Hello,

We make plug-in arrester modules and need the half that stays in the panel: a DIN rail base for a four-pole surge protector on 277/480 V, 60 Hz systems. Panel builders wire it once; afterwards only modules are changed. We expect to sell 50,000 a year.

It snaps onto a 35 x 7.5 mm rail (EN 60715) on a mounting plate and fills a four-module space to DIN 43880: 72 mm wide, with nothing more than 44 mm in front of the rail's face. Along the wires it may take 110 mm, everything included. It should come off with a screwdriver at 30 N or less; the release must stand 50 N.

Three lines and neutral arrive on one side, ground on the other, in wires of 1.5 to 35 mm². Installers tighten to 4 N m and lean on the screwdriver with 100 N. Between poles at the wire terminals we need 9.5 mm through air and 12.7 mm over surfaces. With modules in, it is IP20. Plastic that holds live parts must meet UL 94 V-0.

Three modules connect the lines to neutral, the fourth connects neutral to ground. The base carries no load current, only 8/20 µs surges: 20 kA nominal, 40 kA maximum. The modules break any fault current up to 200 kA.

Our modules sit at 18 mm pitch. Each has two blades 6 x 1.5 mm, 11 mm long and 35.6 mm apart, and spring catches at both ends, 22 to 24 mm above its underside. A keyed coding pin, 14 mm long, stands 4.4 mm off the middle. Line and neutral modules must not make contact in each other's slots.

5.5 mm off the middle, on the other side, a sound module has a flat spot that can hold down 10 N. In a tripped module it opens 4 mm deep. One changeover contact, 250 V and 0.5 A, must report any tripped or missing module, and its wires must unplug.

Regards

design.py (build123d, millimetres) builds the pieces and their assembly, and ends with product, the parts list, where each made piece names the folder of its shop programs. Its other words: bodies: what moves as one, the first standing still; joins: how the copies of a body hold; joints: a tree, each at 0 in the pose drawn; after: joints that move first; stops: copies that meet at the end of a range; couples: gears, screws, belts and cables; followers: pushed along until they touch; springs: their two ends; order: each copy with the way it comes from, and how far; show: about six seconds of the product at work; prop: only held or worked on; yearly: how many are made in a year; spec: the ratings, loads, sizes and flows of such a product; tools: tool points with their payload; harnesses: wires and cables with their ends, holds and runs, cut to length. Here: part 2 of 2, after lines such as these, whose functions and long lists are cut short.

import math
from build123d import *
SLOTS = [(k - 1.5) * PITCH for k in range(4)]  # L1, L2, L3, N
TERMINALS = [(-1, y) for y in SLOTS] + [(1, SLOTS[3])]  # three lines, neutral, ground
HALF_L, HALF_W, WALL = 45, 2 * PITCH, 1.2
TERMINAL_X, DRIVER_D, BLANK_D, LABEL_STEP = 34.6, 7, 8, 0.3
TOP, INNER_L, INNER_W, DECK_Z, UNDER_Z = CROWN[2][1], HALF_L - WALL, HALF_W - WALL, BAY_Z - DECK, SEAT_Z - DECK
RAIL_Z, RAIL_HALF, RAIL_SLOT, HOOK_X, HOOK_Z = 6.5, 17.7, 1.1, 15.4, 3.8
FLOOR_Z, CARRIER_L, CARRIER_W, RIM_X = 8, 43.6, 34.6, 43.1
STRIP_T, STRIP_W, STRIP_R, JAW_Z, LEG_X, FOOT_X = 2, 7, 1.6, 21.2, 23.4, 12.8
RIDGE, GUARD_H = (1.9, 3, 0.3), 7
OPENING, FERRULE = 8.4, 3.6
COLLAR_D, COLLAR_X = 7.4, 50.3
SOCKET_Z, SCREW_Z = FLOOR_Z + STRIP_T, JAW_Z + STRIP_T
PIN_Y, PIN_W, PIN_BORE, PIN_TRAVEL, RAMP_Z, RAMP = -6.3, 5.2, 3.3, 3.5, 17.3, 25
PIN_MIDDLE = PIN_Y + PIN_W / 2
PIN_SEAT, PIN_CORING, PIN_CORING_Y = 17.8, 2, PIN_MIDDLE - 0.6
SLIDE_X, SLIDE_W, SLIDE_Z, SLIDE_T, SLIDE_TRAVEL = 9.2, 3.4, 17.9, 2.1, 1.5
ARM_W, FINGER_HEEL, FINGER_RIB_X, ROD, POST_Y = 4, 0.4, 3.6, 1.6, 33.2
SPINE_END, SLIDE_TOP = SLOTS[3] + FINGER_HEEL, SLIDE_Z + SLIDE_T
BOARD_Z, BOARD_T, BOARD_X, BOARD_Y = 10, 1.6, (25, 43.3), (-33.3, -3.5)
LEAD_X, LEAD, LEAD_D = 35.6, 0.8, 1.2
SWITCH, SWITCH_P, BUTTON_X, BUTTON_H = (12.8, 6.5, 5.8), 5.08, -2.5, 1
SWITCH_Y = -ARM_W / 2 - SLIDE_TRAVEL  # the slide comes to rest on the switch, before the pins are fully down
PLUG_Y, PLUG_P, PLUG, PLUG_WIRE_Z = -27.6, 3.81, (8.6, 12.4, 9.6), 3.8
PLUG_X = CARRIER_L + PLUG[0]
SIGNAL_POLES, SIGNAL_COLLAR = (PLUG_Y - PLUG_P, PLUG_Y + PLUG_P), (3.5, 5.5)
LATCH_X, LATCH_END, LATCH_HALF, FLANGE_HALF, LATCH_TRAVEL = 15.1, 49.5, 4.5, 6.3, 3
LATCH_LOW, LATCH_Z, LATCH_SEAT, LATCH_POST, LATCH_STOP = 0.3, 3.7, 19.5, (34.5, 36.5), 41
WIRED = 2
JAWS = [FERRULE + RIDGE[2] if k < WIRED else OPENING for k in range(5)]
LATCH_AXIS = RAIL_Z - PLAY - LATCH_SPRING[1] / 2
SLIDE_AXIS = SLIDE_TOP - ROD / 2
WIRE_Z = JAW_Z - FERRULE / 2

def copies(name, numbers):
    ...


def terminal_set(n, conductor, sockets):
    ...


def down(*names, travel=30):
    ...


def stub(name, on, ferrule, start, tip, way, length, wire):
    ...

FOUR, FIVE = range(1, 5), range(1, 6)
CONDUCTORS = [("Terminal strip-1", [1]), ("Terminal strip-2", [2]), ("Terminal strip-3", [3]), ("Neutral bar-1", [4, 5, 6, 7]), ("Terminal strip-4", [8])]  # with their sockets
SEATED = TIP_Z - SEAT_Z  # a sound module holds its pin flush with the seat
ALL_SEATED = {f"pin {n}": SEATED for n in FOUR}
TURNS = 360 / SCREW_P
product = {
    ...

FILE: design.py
    "joins": [
        ["Cover-1", "Carrier-1", "snap"], ["Signal plug-1", "Header-1", "snap"],
        *[[insert, "Cover-1", "snap"] for insert in copies("Line coding insert", (1, 2, 3)) + ["Neutral coding insert-1"]],
        *[[piece, "Carrier-1", "snap"] for piece in copies("Status pin", FOUR) + ["Signal slide-1", "Rail latch-1"]],  # each snaps in, then slides freely
        *[[socket, conductor, "weld"] for conductor, sockets in CONDUCTORS for socket in copies("Socket contact", sockets)],  # resistance welded on a locating mandrel
        ["Microswitch-1", "Signal board-1", "solder"], ["Header-1", "Signal board-1", "solder"],
    ],
    "joints": [
        *[{"name": f"pin {n}", "type": "slide", "on": "base", "moves": f"pin {n}", "at": [0, y + PIN_MIDDLE, RAMP_Z], "axis": [0, 0, -1], "range": [0, PIN_TRAVEL]}
          for n, y in zip(FOUR, SLOTS)],
        {"name": "slide", "type": "slide", "on": "base", "moves": "slide", "at": [SLIDE_X, 0, SLIDE_AXIS], "axis": [0, -1, 0], "range": [0, SLIDE_TRAVEL],
         "after": ALL_SEATED},
        {"name": "switch", "type": "slide", "on": "base", "moves": "button", "at": [LEAD_X + BUTTON_X, SWITCH_Y, BOARD_Z + BOARD_T + SWITCH[2] / 2], "axis": [0, -1, 0], "range": [0, BUTTON_H],
         "after": ALL_SEATED},
        {"name": "latch", "type": "slide", "on": "base", "moves": "latch", "at": [LATCH_POST[0], 0, LATCH_Z], "axis": [1, 0, 0], "range": [0, LATCH_TRAVEL]},
        *[joint for n, (side, y), jaw in zip(FIVE, TERMINALS, JAWS) for lift in [(jaw - OPENING, 0 if n <= WIRED else jaw - RIDGE[2])] for joint in (
            {"name": f"screw {n}", "type": "hinge", "on": "base", "moves": f"screw {n}", "at": [side * TERMINAL_X, y, SCREW_Z], "axis": [0, 0, -1], "range": [v * TURNS for v in lift]},
            {"name": f"cage {n}", "type": "slide", "on": "base", "moves": f"cage {n}", "at": [side * TERMINAL_X, y, JAW_Z], "axis": [0, 0, 1], "range": list(lift)})],
    ],
    "couples": [{"follows": f"cage {n}", "drive": f"screw {n}", "ratio": 1 / TURNS, "between": [f"Terminal cage-{n}", f"Terminal screw-{n}"]} for n in FIVE],
    "followers": [
        {"joint": "slide", "between": ["Signal slide-1", *copies("Status pin", FOUR)], "toward": 1},
        {"joint": "switch", "between": ["Switch button-1", "Signal slide-1"], "toward": -1},
    ],
    "stops": [
        *[{"joint": f"pin {n}", "at": at, "between": [f"Status pin-{n}", other]} for n in FOUR for at, other in ((0, "Cover-1"), (PIN_TRAVEL, "Carrier-1"))],
        *[{"joint": "latch", "at": at, "between": ["Rail latch-1", "Carrier-1"]} for at in (0, LATCH_TRAVEL)],
        *[{"joint": f"cage {n}", "at": jaw - OPENING, "between": [f"Terminal cage-{n}", "Carrier-1"]} for n, jaw in zip(FIVE, JAWS)],
        {"joint": "slide", "at": SLIDE_TRAVEL, "between": ["Signal slide-1", "Microswitch-1"]},
    ],
    "springs": [
        *[{"copy": f"Pin spring-{n}", "from": ["base", [0, y + PIN_MIDDLE, FLOOR_Z]], "to": [f"pin {n}", [0, y + PIN_MIDDLE, PIN_SEAT]]} for n, y in zip(FOUR, SLOTS)],
        {"copy": "Slide spring-1", "from": ["base", [SLIDE_X, POST_Y, SLIDE_AXIS]], "to": ["slide", [SLIDE_X, SPINE_END, SLIDE_AXIS]]},
        {"copy": "Latch spring-1", "from": ["base", [LATCH_POST[0], 0, LATCH_AXIS]], "to": ["latch", [LATCH_SEAT, 0, LATCH_AXIS]]},
    ],
    "order": [
        {"put": ["Carrier-1"]},
        {"group": "latch", "steps": [{"put": ["Rail latch-1"]}, down("Latch spring-1", travel=10)]},
        {"put": ["@latch"], "path": [[-17, 0, 0], [0, 0, -10]]},
        {"group": "board", "steps": [{"put": ["Signal board-1"]}, down("Microswitch-1", "Switch button-1", travel=10),
                                     {"put": ["Header-1"], "from": [0, 0, -1], "travel": 10}]},
        down("@board"),
        *[terminal_set(n, *conductor) for n, conductor in zip(FIVE, CONDUCTORS)],
        *[down(f"@terminal {n}") for n in FIVE],
        {"group": "slide", "steps": [{"put": ["Signal slide-1"]}, {"put": ["Slide spring-1"], "from": [0, 1, 0], "travel": 10}]},
        down(*copies("Pin spring", FOUR)), down(*copies("Status pin", FOUR)), down("@slide"),
        down("Cover-1", travel=50), down(*copies("Cover screw", FOUR)),
        down(*copies("Line coding insert", (1, 2, 3)), "Neutral coding insert-1"),
        {"put": ["Signal plug-1"], "from": [1, 0, 0], "travel": 15},
        {"put": copies("Ferrule", (1, 2)), "from": [-1, 0, 0], "travel": 25},
        {"put": copies("Signal ferrule", (1, 2)), "from": [1, 0, 0], "travel": 10},
    ],
    "harnesses": [  # 0.5 A is the signal contact's rating; the lines carry surges but no load current
        *[stub(f"Line {n}", f"Terminal strip-{n}", f"Ferrule-{n}", (-COLLAR_X, y, WIRE_Z), (-COLLAR_X - length, WIRE_Z), (-1, 0), length, "AWG8 black")
          for n, y, length in zip((1, 2), SLOTS, (17.5, 9.5))],
        *[stub(f"Status {n}", "Signal plug-1", f"Signal ferrule-{n}", (PLUG_X + SIGNAL_COLLAR[1], y, PLUG_WIRE_Z), tip, (1, rise), length, "1 mm2 red")
          for n, y, tip, rise, length in zip((1, 2), SIGNAL_POLES, ((71.5, 13), (73, 8.5)), (1.5, 0.6), (17.7, 16.5))],
    ],
    "show": [
        *[{"move": {f"pin {n}": SEATED}, "seconds": 0.5} for n in FOUR],
        {"move": {"pin 2": 0}, "seconds": 0.6},
        {"move": {"screw 5": 6 * TURNS, "screw 4": 6 * TURNS}, "seconds": 1.6},
        {"move": {"latch": LATCH_TRAVEL}, "seconds": 0.5}, {"move": {"latch": 0}, "seconds": 0.3},
        {"move": {"pin 1": 0, "pin 3": 0, "pin 4": 0, "screw 5": 0, "screw 4": 0}, "seconds": 1.2},
    ],
    "spec": {"volts": 480, "hz": 60, "ka": 200, "ip": 20, "watts_lost": 0.1, "grams": 210, "size": [None, 2 * HALF_W, TOP],
             "mates": [["Carrier-1", "DIN foot", [0, 0, RAIL_Z], [0, 0, 1]]],
             "swap": {"pull": [0, 0, 1], "grip": "Cover-1", "release": "latch", "live": False, "tools": True},
             "loads": [{"joint": "screw 1", "newton_metres": 4}, {"on": "Terminal screw-1", "newtons": 100, "way": [0, 0, -1]}, {"joint": "latch", "newtons": 50}]},
}
